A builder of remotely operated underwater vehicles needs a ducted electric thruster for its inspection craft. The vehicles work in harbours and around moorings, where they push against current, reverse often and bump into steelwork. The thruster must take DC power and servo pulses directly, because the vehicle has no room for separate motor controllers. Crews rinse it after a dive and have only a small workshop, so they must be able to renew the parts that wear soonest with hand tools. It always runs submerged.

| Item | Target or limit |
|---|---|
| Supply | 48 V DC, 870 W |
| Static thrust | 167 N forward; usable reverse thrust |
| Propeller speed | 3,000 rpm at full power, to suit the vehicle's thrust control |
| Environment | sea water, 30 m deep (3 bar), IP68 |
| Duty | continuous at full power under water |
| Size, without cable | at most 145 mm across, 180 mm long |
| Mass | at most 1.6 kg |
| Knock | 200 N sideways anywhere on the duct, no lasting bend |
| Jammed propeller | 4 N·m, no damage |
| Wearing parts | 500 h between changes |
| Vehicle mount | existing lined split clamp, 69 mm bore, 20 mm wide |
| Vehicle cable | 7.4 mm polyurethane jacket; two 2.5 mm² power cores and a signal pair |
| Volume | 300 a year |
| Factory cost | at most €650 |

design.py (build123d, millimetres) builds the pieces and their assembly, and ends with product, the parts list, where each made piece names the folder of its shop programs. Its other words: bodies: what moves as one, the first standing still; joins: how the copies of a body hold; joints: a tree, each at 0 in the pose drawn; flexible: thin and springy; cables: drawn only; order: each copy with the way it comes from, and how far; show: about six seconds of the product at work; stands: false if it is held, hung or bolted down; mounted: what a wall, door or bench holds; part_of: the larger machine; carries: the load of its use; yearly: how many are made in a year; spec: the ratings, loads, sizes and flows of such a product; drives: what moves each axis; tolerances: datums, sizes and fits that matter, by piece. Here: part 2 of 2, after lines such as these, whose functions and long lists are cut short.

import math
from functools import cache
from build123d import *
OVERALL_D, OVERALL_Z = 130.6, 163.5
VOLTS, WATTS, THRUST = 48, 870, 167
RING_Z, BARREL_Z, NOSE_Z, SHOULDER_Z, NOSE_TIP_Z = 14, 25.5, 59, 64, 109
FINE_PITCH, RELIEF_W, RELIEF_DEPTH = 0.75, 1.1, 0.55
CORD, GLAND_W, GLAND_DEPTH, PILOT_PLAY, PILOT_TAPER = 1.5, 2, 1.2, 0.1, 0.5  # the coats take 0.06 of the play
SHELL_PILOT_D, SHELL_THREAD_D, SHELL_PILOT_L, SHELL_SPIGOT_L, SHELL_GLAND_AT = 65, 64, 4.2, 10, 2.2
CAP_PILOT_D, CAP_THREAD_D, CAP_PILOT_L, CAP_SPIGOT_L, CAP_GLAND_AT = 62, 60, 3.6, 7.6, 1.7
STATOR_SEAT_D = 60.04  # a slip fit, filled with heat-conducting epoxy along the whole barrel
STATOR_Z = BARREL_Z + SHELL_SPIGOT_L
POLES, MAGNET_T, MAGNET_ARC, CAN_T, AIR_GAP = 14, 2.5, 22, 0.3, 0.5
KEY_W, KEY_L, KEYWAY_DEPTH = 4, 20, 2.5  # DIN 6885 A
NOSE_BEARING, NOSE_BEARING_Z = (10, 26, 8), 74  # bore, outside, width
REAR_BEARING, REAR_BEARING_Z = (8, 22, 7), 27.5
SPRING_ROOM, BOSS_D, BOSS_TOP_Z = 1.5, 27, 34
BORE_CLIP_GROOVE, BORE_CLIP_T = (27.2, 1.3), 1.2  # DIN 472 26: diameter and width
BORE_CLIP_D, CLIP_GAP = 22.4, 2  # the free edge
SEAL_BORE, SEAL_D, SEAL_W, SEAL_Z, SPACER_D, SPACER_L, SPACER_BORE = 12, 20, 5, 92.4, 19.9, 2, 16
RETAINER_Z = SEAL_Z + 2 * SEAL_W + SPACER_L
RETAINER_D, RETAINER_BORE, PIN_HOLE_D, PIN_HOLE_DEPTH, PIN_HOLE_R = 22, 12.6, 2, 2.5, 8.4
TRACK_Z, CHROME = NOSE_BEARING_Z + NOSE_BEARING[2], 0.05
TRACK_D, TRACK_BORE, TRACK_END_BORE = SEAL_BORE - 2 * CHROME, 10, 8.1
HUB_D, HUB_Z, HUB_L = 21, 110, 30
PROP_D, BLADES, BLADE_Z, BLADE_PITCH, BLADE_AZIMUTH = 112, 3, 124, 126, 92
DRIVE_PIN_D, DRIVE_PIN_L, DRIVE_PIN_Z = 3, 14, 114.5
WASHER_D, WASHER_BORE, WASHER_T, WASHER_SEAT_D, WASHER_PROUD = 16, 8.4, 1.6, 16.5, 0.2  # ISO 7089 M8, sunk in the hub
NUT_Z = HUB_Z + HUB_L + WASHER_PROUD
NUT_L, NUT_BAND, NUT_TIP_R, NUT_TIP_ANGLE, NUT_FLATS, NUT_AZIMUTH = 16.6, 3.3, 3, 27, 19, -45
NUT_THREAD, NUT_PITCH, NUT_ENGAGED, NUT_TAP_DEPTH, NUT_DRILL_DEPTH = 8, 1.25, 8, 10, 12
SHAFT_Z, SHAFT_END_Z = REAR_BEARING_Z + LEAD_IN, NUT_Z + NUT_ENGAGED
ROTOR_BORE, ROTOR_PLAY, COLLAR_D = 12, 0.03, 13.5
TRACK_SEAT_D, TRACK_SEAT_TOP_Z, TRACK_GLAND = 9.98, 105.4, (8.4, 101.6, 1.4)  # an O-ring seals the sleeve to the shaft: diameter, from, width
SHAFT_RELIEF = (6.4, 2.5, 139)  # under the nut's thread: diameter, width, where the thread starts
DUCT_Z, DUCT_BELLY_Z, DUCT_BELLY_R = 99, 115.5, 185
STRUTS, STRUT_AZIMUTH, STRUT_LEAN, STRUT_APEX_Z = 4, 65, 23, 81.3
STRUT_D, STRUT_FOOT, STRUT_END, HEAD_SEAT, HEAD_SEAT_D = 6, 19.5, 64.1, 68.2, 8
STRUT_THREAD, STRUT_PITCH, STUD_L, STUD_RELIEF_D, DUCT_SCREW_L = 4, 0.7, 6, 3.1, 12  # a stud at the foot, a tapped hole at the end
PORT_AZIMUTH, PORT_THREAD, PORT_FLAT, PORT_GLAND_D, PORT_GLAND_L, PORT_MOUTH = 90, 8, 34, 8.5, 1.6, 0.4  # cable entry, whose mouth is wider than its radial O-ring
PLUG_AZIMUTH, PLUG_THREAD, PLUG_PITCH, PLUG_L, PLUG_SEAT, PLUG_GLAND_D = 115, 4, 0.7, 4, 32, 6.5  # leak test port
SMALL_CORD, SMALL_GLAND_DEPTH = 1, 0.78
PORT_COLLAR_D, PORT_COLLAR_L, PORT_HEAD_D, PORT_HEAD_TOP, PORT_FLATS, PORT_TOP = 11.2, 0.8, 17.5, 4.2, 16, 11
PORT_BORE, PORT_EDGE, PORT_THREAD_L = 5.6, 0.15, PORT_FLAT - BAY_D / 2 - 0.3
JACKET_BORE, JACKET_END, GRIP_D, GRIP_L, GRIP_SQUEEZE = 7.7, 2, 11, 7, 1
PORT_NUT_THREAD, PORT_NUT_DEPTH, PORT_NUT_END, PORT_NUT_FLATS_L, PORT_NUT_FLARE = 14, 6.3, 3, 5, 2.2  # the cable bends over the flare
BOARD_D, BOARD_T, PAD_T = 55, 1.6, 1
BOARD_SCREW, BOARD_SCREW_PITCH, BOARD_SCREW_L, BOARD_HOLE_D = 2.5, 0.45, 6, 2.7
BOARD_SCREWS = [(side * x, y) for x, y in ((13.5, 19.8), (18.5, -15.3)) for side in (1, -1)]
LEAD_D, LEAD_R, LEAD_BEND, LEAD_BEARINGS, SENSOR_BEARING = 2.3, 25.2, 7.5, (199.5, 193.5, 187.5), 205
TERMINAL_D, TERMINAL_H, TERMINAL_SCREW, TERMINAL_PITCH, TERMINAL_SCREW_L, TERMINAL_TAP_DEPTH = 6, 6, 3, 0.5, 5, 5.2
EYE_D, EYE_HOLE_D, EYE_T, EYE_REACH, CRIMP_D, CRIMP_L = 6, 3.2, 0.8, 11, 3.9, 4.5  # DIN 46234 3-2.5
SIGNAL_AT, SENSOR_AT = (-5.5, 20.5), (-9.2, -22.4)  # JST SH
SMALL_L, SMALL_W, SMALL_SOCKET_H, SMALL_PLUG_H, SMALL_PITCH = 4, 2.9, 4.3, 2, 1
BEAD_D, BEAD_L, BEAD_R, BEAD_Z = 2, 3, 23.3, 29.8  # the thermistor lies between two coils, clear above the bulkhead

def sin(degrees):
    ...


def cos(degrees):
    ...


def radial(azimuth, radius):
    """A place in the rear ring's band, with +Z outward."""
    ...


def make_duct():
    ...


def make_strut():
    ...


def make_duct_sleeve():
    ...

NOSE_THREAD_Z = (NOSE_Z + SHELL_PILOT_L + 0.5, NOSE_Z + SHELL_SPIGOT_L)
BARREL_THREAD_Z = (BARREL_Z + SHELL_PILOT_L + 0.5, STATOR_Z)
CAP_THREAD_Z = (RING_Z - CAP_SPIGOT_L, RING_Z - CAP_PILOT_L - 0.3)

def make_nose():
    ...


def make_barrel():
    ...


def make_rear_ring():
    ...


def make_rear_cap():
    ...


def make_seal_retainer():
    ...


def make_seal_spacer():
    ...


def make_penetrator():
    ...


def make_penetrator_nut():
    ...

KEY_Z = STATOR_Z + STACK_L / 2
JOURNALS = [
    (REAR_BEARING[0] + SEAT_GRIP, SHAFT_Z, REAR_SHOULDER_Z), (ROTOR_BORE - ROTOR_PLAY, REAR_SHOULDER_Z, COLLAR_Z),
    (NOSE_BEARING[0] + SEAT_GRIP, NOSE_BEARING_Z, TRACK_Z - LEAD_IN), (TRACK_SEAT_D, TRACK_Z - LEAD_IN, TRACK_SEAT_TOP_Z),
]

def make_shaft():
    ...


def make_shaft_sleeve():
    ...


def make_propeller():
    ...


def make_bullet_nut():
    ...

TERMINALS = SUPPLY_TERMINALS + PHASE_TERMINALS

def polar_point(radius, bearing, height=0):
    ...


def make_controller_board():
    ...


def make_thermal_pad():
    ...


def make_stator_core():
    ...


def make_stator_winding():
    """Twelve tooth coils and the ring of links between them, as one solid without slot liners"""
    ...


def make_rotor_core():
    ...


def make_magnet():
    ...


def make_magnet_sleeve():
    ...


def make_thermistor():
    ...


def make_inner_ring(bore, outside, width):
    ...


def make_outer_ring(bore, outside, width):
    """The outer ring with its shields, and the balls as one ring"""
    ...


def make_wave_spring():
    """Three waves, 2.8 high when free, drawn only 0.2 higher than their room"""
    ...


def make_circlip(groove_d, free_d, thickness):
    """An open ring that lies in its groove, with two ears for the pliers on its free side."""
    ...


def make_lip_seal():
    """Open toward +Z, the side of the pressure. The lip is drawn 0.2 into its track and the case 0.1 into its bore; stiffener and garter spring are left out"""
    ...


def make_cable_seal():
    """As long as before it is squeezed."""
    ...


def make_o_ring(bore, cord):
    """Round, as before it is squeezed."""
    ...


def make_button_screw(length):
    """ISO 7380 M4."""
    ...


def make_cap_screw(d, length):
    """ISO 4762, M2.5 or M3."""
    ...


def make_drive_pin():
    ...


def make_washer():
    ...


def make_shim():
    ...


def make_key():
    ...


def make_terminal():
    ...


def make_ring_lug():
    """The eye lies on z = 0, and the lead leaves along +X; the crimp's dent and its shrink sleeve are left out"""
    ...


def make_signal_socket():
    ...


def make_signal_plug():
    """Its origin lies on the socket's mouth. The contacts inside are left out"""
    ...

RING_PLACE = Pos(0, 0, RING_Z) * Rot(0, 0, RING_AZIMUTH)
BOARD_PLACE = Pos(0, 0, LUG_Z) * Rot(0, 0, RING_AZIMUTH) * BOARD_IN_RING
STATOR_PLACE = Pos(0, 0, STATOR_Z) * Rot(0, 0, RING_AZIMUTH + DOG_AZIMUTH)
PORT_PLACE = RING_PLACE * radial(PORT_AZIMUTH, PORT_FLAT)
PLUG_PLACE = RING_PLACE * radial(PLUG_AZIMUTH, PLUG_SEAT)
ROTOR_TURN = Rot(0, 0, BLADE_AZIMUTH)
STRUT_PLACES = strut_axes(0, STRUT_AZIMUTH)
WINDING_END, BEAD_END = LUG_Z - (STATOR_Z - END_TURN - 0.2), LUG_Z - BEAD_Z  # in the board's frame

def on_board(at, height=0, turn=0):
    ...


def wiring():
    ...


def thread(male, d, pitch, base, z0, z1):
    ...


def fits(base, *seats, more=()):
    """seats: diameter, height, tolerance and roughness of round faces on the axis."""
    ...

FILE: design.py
def spigot(bore_d, seam_z, gland_at):
    """The seats of a shell joint's male side: its pilot, and the floor of its O-ring's groove."""
    return (bore_d - PILOT_PLAY, seam_z + math.copysign(0.4, gland_at), "h7", 1.6), (bore_d - 2 * GLAND_DEPTH, seam_z + gland_at, "h8", 1.6)


def copies(name, count):
    return [f"{name}-{k + 1}" for k in range(count)]


def put(names, way, travel):
    return {"put": names if isinstance(names, list) else [names], "from": list(way), "travel": travel}


def outward(place):
    return Plane(place).z_dir


if __name__ == "__main__":
    strut, duct_sleeve, duct_screw = make_strut(), make_duct_sleeve(), make_button_screw(DUCT_SCREW_L)
    board_screw, magnet = make_cap_screw(BOARD_SCREW, BOARD_SCREW_L), make_magnet()
    shell_o_ring = make_o_ring(SHELL_PILOT_D - 2 * CORD, CORD)
    terminal, ring_lug, terminal_screw = make_terminal(), make_ring_lug(), make_cap_screw(TERMINAL_SCREW, TERMINAL_SCREW_L)
    small_socket, small_plug = make_signal_socket(), make_signal_plug()
    assembly = Compound(children=[
        Pos(0, 0, BARREL_Z) * make_barrel(),  # Barrel-1
        RING_PLACE * make_rear_ring(),  # Rear ring-1
        Location() * make_rear_cap(),  # Rear cap-1
        Pos(0, 0, NOSE_Z) * Rot(0, 0, STRUT_AZIMUTH) * make_nose(),  # Nose-1
        Pos(0, 0, DUCT_Z) * Rot(0, 0, STRUT_AZIMUTH) * make_duct(),  # Duct-1
        *[place * Pos(0, 0, STRUT_FOOT) * strut for place in STRUT_PLACES],  # Strut
        *[place * Pos(0, 0, STRUT_END) * duct_sleeve for place in STRUT_PLACES],  # Duct sleeve
        *[place * Pos(0, 0, HEAD_SEAT) * duct_screw for place in STRUT_PLACES],  # Duct screw, thread lock
        *[Pos(0, 0, seam + SHELL_GLAND_AT) * shell_o_ring for seam in (BARREL_Z, NOSE_Z)],  # Shell O-ring
        Pos(0, 0, RING_Z - CAP_GLAND_AT) * make_o_ring(CAP_PILOT_D - 2 * CORD, CORD),  # Cap O-ring-1
        STATOR_PLACE * make_stator_core(),  # Stator core-1
        STATOR_PLACE * make_stator_winding(),  # Stator winding-1
        BOARD_PLACE * Pos(polar_point(BEAD_R, SENSOR_BEARING, BEAD_END)) * Rot(180, 0, 0) * make_thermistor(),  # Winding thermistor-1
        Pos(0, 0, SHAFT_Z) * ROTOR_TURN * make_shaft(),  # Shaft-1
        ROTOR_TURN * Pos(ROTOR_BORE / 2 - KEYWAY_DEPTH, 0, KEY_Z) * make_key(),  # Rotor key-1
        Pos(0, 0, STATOR_Z) * ROTOR_TURN * make_rotor_core(),  # Rotor core-1
        *[Pos(0, 0, STATOR_Z) * Rot(0, 0, k * 360 / POLES) * magnet for k in range(POLES)],  # Rotor magnet
        Pos(0, 0, STATOR_Z) * make_magnet_sleeve(),  # Rotor sleeve-1
        Pos(0, 0, NOSE_BEARING_Z) * make_inner_ring(*NOSE_BEARING),  # Nose bearing inner ring-1
        Pos(0, 0, NOSE_BEARING_Z) * make_outer_ring(*NOSE_BEARING),  # Nose bearing outer ring-1
        Pos(0, 0, NOSE_BEARING_Z - BORE_CLIP_T) * make_circlip(BORE_CLIP_GROOVE[0], BORE_CLIP_D, BORE_CLIP_T),  # Bore circlip-1
        Pos(0, 0, REAR_BEARING_Z) * make_inner_ring(*REAR_BEARING),  # Rear bearing inner ring-1
        Pos(0, 0, REAR_BEARING_Z) * make_outer_ring(*REAR_BEARING),  # Rear bearing outer ring-1
        Pos(0, 0, REAR_BEARING_Z - SPRING_ROOM) * make_wave_spring(),  # Wave spring-1
        Pos(0, 0, TRACK_GLAND[1] + TRACK_GLAND[2] / 2) * make_o_ring(TRACK_BORE - 2 * SMALL_CORD, SMALL_CORD),  # Sleeve O-ring-1
        Pos(0, 0, TRACK_Z) * make_shaft_sleeve(),  # Shaft sleeve-1
        Pos(0, 0, SEAL_Z) * make_lip_seal(),  # Inner lip seal-1
        Pos(0, 0, SEAL_Z + SEAL_W) * make_seal_spacer(),  # Seal spacer-1
        Pos(0, 0, RETAINER_Z - SEAL_W) * make_lip_seal(),  # Outer lip seal-1
        Pos(0, 0, RETAINER_Z) * make_seal_retainer(),  # Seal retainer-1
        Pos(0, 0, HUB_Z) * make_shim(),  # Propeller shim-1
        ROTOR_TURN * Pos(-DRIVE_PIN_L / 2, 0, DRIVE_PIN_Z) * Rot(0, 90, 0) * make_drive_pin(),  # Drive pin-1
        Pos(0, 0, HUB_Z) * ROTOR_TURN * make_propeller(),  # Propeller-1
        Pos(0, 0, NUT_Z - WASHER_T) * make_washer(),  # Propeller washer-1
        Pos(0, 0, NUT_Z) * Rot(0, 0, NUT_AZIMUTH) * make_bullet_nut(),  # Bullet nut, thread lock-1
        BOARD_PLACE * Pos(0, 0, -PAD_T) * make_thermal_pad(),  # Thermal pad-1
        BOARD_PLACE * make_controller_board(),  # Controller board-1
        *[on_board(at) * board_screw for at in BOARD_SCREWS],  # Board screw, thread lock
        *[on_board(at) * terminal for at, _ in TERMINALS],  # Power terminal
        *[on_board(at, TERMINAL_H, bearing) * ring_lug for at, bearing in TERMINALS],  # Ring lug
        *[on_board(at, TERMINAL_H + EYE_T) * terminal_screw for at, _ in TERMINALS],  # Terminal screw, thread lock
        *[on_board(at) * small_socket for at in (SIGNAL_AT, SENSOR_AT)],  # Signal socket
        *[on_board(at, SMALL_SOCKET_H) * small_plug for at in (SIGNAL_AT, SENSOR_AT)],  # Signal plug
        PORT_PLACE * make_penetrator(),  # Cable penetrator-1
        PORT_PLACE * Pos(0, 0, -PORT_GLAND_L / 2) * make_o_ring(PORT_THREAD - SMALL_CORD, SMALL_CORD),  # Penetrator O-ring-1
        PORT_PLACE * Pos(0, 0, PORT_TOP - GRIP_L) * make_cable_seal(),  # Cable seal-1
        PORT_PLACE * Pos(0, 0, PORT_TOP) * make_penetrator_nut(),  # Penetrator nut-1
        PLUG_PLACE * make_button_screw(PLUG_L),  # Test plug-1
        PLUG_PLACE * Pos(0, 0, -SMALL_GLAND_DEPTH / 2) * make_o_ring(PLUG_THREAD, SMALL_CORD),  # Test plug O-ring-1
    ])

ABOVE, BELOW = (0, 0, 1), (0, 0, -1)
ANODISED = {"material": "aluminium 6061-T6", "finish": "#1b1b1d anodised aluminium"}
POLISHED = {"material": "stainless steel 316", "finish": "polished stainless steel"}
A4 = {"material": "stainless steel 316", "finish": "stainless steel"}
NITRILE = {"material": "rubber NBR", "finish": "black rubber"}
STATOR = "frameless BLDC motor stator 60 x 35, 12 slots, 48 V 690 W, 2.2 N m at 3000 rpm, sensorless"
ROTOR = "frameless BLDC motor rotor 38 x 35, 14 poles"
NOSE_BEARING_NAME, REAR_BEARING_NAME = "BEARING 6000 2Z C3, 10 x 26 x 8", "BEARING 608 2Z C3, 8 x 22 x 7"
BEARING_STEEL = {"material": "bearing steel 100Cr6", "finish": "steel"}
ROTOR_PARTS = ["Rotor core-1", *copies("Rotor magnet", POLES), "Rotor sleeve-1"]

product = {
    "name": "Ducted underwater ROV thruster, 48 V 870 W",
    "yearly": 300,
    "part_of": "remotely operated underwater vehicle",
    "stands": False,
    "mounted": ["Barrel-1"],  # in a lined split clamp on the vehicle's frame, 20 wide at most, so that water cools the barrel beside it
    "pieces": {
        "Duct": {"folder": "duct", "material": "acetal (POM)", "finish": "#26272a plastic"},
        "Strut": {"folder": "strut", **POLISHED, "threads": [thread(True, STRUT_THREAD, STRUT_PITCH, 0, -RELIEF_W, -STUD_L)]},
        "Duct sleeve": {"folder": "duct_sleeve", **A4},
        "Nose": {"folder": "nose", **ANODISED, "threads": [thread(False, SHELL_THREAD_D, FINE_PITCH, NOSE_Z, *NOSE_THREAD_Z), thread(False, RETAINER_D, FINE_PITCH, NOSE_Z, NOSE_TIP_Z, RETAINER_Z + RELIEF_W)]},
        "Barrel": {"folder": "barrel", **ANODISED, "threads": [
            thread(False, SHELL_THREAD_D, FINE_PITCH, BARREL_Z, *BARREL_THREAD_Z), thread(True, SHELL_THREAD_D, FINE_PITCH, BARREL_Z, NOSE_Z + SHELL_PILOT_L + RELIEF_W, NOSE_THREAD_Z[1])]},
        "Rear ring": {"folder": "rear_ring", **ANODISED, "threads": [
            thread(True, SHELL_THREAD_D, FINE_PITCH, RING_Z, BARREL_Z + SHELL_PILOT_L + RELIEF_W, STATOR_Z), thread(True, CAP_THREAD_D, FINE_PITCH, RING_Z, RING_Z - CAP_PILOT_L - RELIEF_W, CAP_THREAD_Z[0])]},
        "Rear cap": {"folder": "rear_cap", **ANODISED, "threads": [thread(False, CAP_THREAD_D, FINE_PITCH, 0, CAP_THREAD_Z[1], CAP_THREAD_Z[0])]},
        "Seal retainer": {"folder": "seal_retainer", **ANODISED, "threads": [thread(True, RETAINER_D, FINE_PITCH, RETAINER_Z, NOSE_TIP_Z, RETAINER_Z)]},
        "Cable penetrator": {"folder": "cable_penetrator", **ANODISED, "threads": [
            thread(True, PORT_THREAD, FINE_PITCH, 0, -PORT_GLAND_L, -PORT_THREAD_L), thread(True, PORT_NUT_THREAD, FINE_PITCH, 0, PORT_HEAD_TOP + RELIEF_W, PORT_TOP)]},
        "Penetrator nut": {"folder": "penetrator_nut", **ANODISED, "threads": [thread(False, PORT_NUT_THREAD, FINE_PITCH, 0, -PORT_NUT_DEPTH, -RELIEF_W)]},
        "Seal spacer": {"folder": "seal_spacer", "material": "acetal (POM)", "finish": "white plastic"},
        "Shaft": {"folder": "shaft", **A4, "threads": [thread(True, NUT_THREAD, NUT_PITCH, SHAFT_Z, SHAFT_RELIEF[2], SHAFT_END_Z)]},
        "Shaft sleeve": {"folder": "shaft_sleeve", "material": "stainless steel 316", "finish": "chrome"},
        "Propeller": {"folder": "propeller", **ANODISED},
        "Bullet nut, thread lock": {"folder": "bullet_nut", **POLISHED, "threads": [thread(False, NUT_THREAD, NUT_PITCH, 0, 0, NUT_TAP_DEPTH)]},
        "Controller board": {"folder": "controller_board", "material": "FR4", "finish": "green plastic"},
        "Thermal pad": {"folder": "thermal_pad", "material": "silicone", "finish": "#8fa8c8 rubber"},
        "Stator core": {"bought": STATOR, "material": "electrical steel M270-35A", "finish": "steel", "grams": 255},
        "Stator winding": {"bought": STATOR, "material": "copper", "finish": "copper", "grams": 130},
        "Winding thermistor": {"bought": "NTC thermistor 10 k, epoxy bead", "material": "epoxy resin", "finish": "black plastic", "grams": 0.1},
        "Rotor core": {"bought": ROTOR, "material": "mild steel S235", "finish": "steel", "grams": 122},
        "Rotor magnet": {"bought": ROTOR, "material": "NdFeB", "finish": "nickel", "grams": 4.4},
        "Rotor sleeve": {"bought": ROTOR, "material": "stainless steel 304", "finish": "stainless steel", "grams": 10},
        "Rotor key": {"bought": "parallel key DIN 6885 A 4 x 4 x 20", "material": "steel C45", "finish": "steel", "grams": 2.4},
        "Nose bearing inner ring": {"bought": NOSE_BEARING_NAME, **BEARING_STEEL, "grams": 5},
        "Nose bearing outer ring": {"bought": NOSE_BEARING_NAME, **BEARING_STEEL, "grams": 14},
        "Rear bearing inner ring": {"bought": REAR_BEARING_NAME, **BEARING_STEEL, "grams": 3},
        "Rear bearing outer ring": {"bought": REAR_BEARING_NAME, **BEARING_STEEL, "grams": 9},
        "Bore circlip": {"bought": "circlip DIN 472 26 x 1.2", "material": "spring steel", "finish": "blackened steel", "grams": 1.6, "flexible": True},
        "Wave spring": {"bought": "bearing preload wave spring 21.4 x 15.8 x 0.3 for a 22 bore, free height 2.8, 62 N at 1.57", "material": "spring steel", "finish": "steel", "grams": 0.4, "flexible": True},
        "Inner lip seal": {"bought": "rotary shaft lip seal 12 x 20 x 5, NBR, pressure type, 5 bar", **NITRILE, "grams": 2},
        "Outer lip seal": {"bought": "rotary shaft lip seal 12 x 20 x 5, FKM with a PTFE-faced lip, 10 bar", "material": "rubber FKM", "finish": "brown rubber", "grams": 2},
        "Shell O-ring": {"bought": "ORING 62x1.5", "material": "rubber FKM", "finish": "black rubber"},  # the one at the rear ring stays in for the stator's life
        "Cap O-ring": {"bought": "ORING 59x1.5", **NITRILE},
        "Sleeve O-ring": {"bought": "ORING 8x1", **NITRILE},
        "Penetrator O-ring": {"bought": "ORING 7x1", **NITRILE},
        "Cable seal": {"bought": "cable gland compression seal 7.4 x 11 x 8, NBR 70 Shore A", **NITRILE, "grams": 0.5},
        "Test plug O-ring": {"bought": "ORING 4x1", **NITRILE},
        "Drive pin": {"bought": "ISO2338 3x14", **A4},
        "Propeller shim": {"bought": "shim washer DIN 988 8 x 14 x 1, A4", **A4, "grams": 0.8},
        "Propeller washer": {"bought": "ISO7089 M8", **A4},
        "Duct screw, thread lock": {"bought": "ISO7380 M4x12", **A4},
        "Test plug": {"bought": "ISO7380 M4x4", **A4},
        "Board screw, thread lock": {"bought": "ISO4762 M2.5x6", **A4},
        "Power terminal": {"bought": "surface-mount screw terminal M3, 6 x 6, tinned brass, 50 A", "material": "brass C360", "finish": "tin", "grams": 1.1, "threads": [
            thread(False, TERMINAL_SCREW, TERMINAL_PITCH, 0, TERMINAL_H, TERMINAL_H - TERMINAL_TAP_DEPTH)]},
        "Ring lug": {"bought": "crimp ring terminal DIN 46234 3-2.5, tinned copper", "material": "copper", "finish": "tin", "grams": 0.6},
        "Terminal screw, thread lock": {"bought": "ISO4762 M3x5", **A4},
        "Signal socket": {"bought": "JST SH board socket, 2 poles", "material": "PA6", "finish": "white plastic", "grams": 0.1},
        "Signal plug": {"bought": "JST SH cable plug, 2 poles", "material": "PA6", "finish": "white plastic", "grams": 0.1},
    },
    "tolerances": {
        "Nose": fits(
            NOSE_Z, (SHELL_PILOT_D, NOSE_Z + SHELL_GLAND_AT, "H7", 0.8), (NOSE_BEARING[1], NOSE_BEARING_Z + NOSE_BEARING[2] / 2, "H6", 0.8), (SEAL_D, SEAL_Z + SEAL_W / 2, "H8", 1.6)),
        "Barrel": fits(
            BARREL_Z, (SHELL_PILOT_D, BARREL_Z + SHELL_GLAND_AT, "H7", 0.8), *spigot(SHELL_PILOT_D, NOSE_Z, SHELL_GLAND_AT), (STATOR_SEAT_D, KEY_Z, "H7", 1.6)),
        "Rear ring": fits(
            RING_Z, *spigot(SHELL_PILOT_D, BARREL_Z, SHELL_GLAND_AT), *spigot(CAP_PILOT_D, RING_Z, -CAP_GLAND_AT), (REAR_BEARING[1], REAR_BEARING_Z + REAR_BEARING[2] / 2, "H7", 0.8),
            more=[{"at": list(radial(PORT_AZIMUTH, PORT_FLAT - PORT_GLAND_L / 2).position), "d": PORT_GLAND_D, "size": "H9", "ra": 1.6}]),
        "Rear cap": fits(0, (CAP_PILOT_D, RING_Z - CAP_GLAND_AT, "H7", 0.8)),
        "Cable penetrator": fits(0, (PORT_THREAD - 2 * RELIEF_DEPTH, -PORT_GLAND_L / 2, "h9", 1.6), (GRIP_D, PORT_TOP - GRIP_L / 2, "H11", 1.6)),
        "Shaft": fits(
            SHAFT_Z, *[(d, (low + high) / 2, size, ra) for (d, low, high), size, ra in zip(JOURNALS, ("js5", "h6", "js5", "h6"), (0.4, 0.8, 0.4, 0.8))],
            (TRACK_GLAND[0], TRACK_GLAND[1] + TRACK_GLAND[2] / 2, "h9", 1.6)),
        "Shaft sleeve": fits(TRACK_Z, (TRACK_BORE, SEAL_Z, "H7", 0.8), (TRACK_D, SEAL_Z + SEAL_W, "h7", 0.2)),
    },
    "bodies": {
        "pod": ["Barrel-1"],
        "rotor": ["Shaft-1", "Rotor key-1", *ROTOR_PARTS, "Nose bearing inner ring-1", "Rear bearing inner ring-1", "Sleeve O-ring-1", "Shaft sleeve-1",
                  "Propeller shim-1", "Drive pin-1", "Propeller-1", "Propeller washer-1", "Bullet nut, thread lock-1"],
    },
    "joins": [
        ["Stator core-1", "Barrel-1", "glue"], ["Winding thermistor-1", "Stator winding-1", "glue"], ["Rotor core-1", "Shaft-1", "glue"],
        *[[name, "Nose-1", "glue"] for name in copies("Strut", STRUTS)],
        ["Nose bearing inner ring-1", "Shaft-1", "press"], ["Rear bearing inner ring-1", "Shaft-1", "press"],
        ["Inner lip seal-1", "Nose-1", "press"], ["Outer lip seal-1", "Nose-1", "press"],
        *[[socket, "Controller board-1", "solder"] for socket in (*copies("Power terminal", len(TERMINALS)), *copies("Signal socket", 2))],
        # The plugs are pushed home by hand, and their contacts' springs hold them
        *[[plug, socket, "press"] for plug, socket in zip(copies("Signal plug", 2), copies("Signal socket", 2))],
    ],
    # A positive turn drives the water out past the nut.
    "joints": [{"name": "propeller", "type": "hinge", "on": "pod", "moves": "rotor", "at": [0, 0, BLADE_Z], "axis": [0, 0, -1]}],
    "drives": [{"joint": "propeller", "by": ["Stator core-1", "Rotor sleeve-1"], "rated": 2.2, "peak": 4, "speed": 3000 * 6, "brake": False}],
    "carries": [{"on": ["Propeller-1"], "newtons": THRUST, "way": list(BELOW)}],  # the duct bears some two fifths of this thrust
    # Rails: 48 V, 18 A from the vehicle, behind its 25 A fuse and emergency stop contactor, by two 2.5 mm2 cores to two 50 A terminals;
    #   12 V, 0.1 A from the board's step-down converter, for the gate drivers; 3.3 V, 40 mA from its regulator, for the microcontroller.
    # Motor: three half bridges of 100 V MOSFETs, by three 2 mm2 leads from three 50 A terminals: 17 A rms, 33 A at the peak torque.
    #   Back EMF gives the rotor's place: no encoder, no brake.
    # Winding thermistor: two leads to the second signal plug. Command: servo pulses on two cores to the first.
    # The firmware, which is no part of this design, must limit the current, stop braking above 55 V, and stop the motor when the pulses fail.
    "cables": wiring(),
    # Wherever stainless steel meets aluminium in the wet, the aluminium is anodised, and the joint is filled with barrier paste or its thread lock.
    "order": [
        put("Barrel-1", ABOVE, 50),
        {"group": "ring", "steps": [put("Rear ring-1", ABOVE, 40), put("Shell O-ring-1", ABOVE, 15)]},
        put("@ring", BELOW, 20),  # tightened to 20 N m
        {"group": "stator", "steps": [put(["Stator core-1", "Stator winding-1"], ABOVE, 50), put("Winding thermistor-1", BELOW, 10)]},
        # Cold: the leads go through the window first, and the stack is turned until its notch takes the dog, which then locks the ring.
        # The epoxy stays open for half an hour, and lets a burnt stator go at 180 C.
        put("@stator", ABOVE, 50),
        put("Shell O-ring-2", ABOVE, 25),
        put("Wave spring-1", ABOVE, 60),
        {"group": "armature", "steps": [
            put("Shaft-1", ABOVE, 130),
            put("Rotor key-1", (cos(BLADE_AZIMUTH), sin(BLADE_AZIMUTH), 0), 10),
            put(ROTOR_PARTS, BELOW, 50),
            put(["Rear bearing inner ring-1", "Rear bearing outer ring-1"], BELOW, 15),
        ]},
        {"group": "spindle", "steps": [
            put("Nose-1", ABOVE, 60),
            put(["Nose bearing inner ring-1", "Nose bearing outer ring-1"], BELOW, 30),
            put("Bore circlip-1", BELOW, 25),
            put("@armature", BELOW, 95),  # pressed in while a tube backs the inner ring; pressed out again, it leaves the circlip in the open
            put("Sleeve O-ring-1", ABOVE, 50),  # over a thimble that covers thread and pin hole
            put("Shaft sleeve-1", ABOVE, 70),
            put("Inner lip seal-1", ABOVE, 60),  # both go on back first
            put("Seal spacer-1", ABOVE, 60),
            put("Outer lip seal-1", ABOVE, 60),
            put("Seal retainer-1", ABOVE, 50),  # with removable thread lock
            put("Propeller shim-1", ABOVE, 45),
            put("Drive pin-1", (cos(BLADE_AZIMUTH), sin(BLADE_AZIMUTH), 0), 20),
            put("Propeller-1", ABOVE, 45),
            put("Propeller washer-1", ABOVE, 15),
            put("Bullet nut, thread lock-1", ABOVE, 15),
        ]},
        put("@spindle", ABOVE, 60),  # with removable thread lock, tightened to 20 N m by a spanner with acetal pins in the struts' sockets
        {"group": "cable entry", "steps": [put("Cable penetrator-1", outward(PORT_PLACE), 15), put("Penetrator O-ring-1", -outward(PORT_PLACE), 10)]},
        put("@cable entry", outward(PORT_PLACE), 15),  # with thread lock
        put("Cable seal-1", outward(PORT_PLACE), 15),  # greased, with the cable; its cores reach 25 out of the bay, and are crimped there
        put("Penetrator nut-1", outward(PORT_PLACE), 15),
        put("Thermal pad-1", BELOW, 25),
        {"group": "controller", "steps": [put("Controller board-1", BELOW, 10), put([*copies("Power terminal", len(TERMINALS)), *copies("Signal socket", 2)], BELOW, 10)]},
        put("@controller", BELOW, 25),
        put(copies("Board screw, thread lock", len(BOARD_SCREWS)), BELOW, 25),
        put(copies("Ring lug", len(TERMINALS)), BELOW, 20),
        put(copies("Terminal screw, thread lock", len(TERMINALS)), BELOW, 20),  # 0.5 N m
        put(copies("Signal plug", 2), BELOW, 20),
        put("Cap O-ring-1", BELOW, 15),
        put("Rear cap-1", BELOW, 15),  # with removable thread lock, tightened to 5 N m by a rubber-lined cup that is pressed on its dome
        put("Test plug O-ring-1", outward(PLUG_PLACE), 10),
        put("Test plug-1", outward(PLUG_PLACE), 10),  # with removable thread lock, after the vacuum test
        # Each strut is run in to 1 N m, by a screw that is jammed in its end with a nut and then taken out.
        # Permanent retaining compound fills its thread and socket, so that it stays when the duct's screw is undone.
        *[put(name, outward(place), 20) for name, place in zip(copies("Strut", STRUTS), STRUT_PLACES)],
        put("Duct-1", ABOVE, 65),
        *[put(name, outward(place), 10) for name, place in zip(copies("Duct sleeve", STRUTS), STRUT_PLACES)],
        *[put(name, outward(place), DUCT_SCREW_L + 8) for name, place in zip(copies("Duct screw, thread lock", STRUTS), STRUT_PLACES)],  # 0.8 N m, with weak thread lock
    ],
    "show": [
        {"move": {"propeller": 360}, "seconds": 1.2},
        {"move": {"propeller": 2160}, "seconds": 2.6, "steady": True},
        {"move": {"propeller": 1080}, "seconds": 2.2},
    ],
    "spec": {
        "size": [OVERALL_D, OVERALL_D, OVERALL_Z], "grams": 1350, "volts": VOLTS, "watts": WATTS, "ip": 68, "depth_m": 30, "rpm": 3000, "use": "wet, sea water",
        "loads": [
            {"on": "Duct-1", "newtons": 200, "way": [1, 0, 0]},  # a knock
            {"joint": "propeller", "newton_metres": 4},  # a jammed propeller
            {"in": "Barrel-1", "bar": 3},  # the sea presses from outside
        ],
    },
}
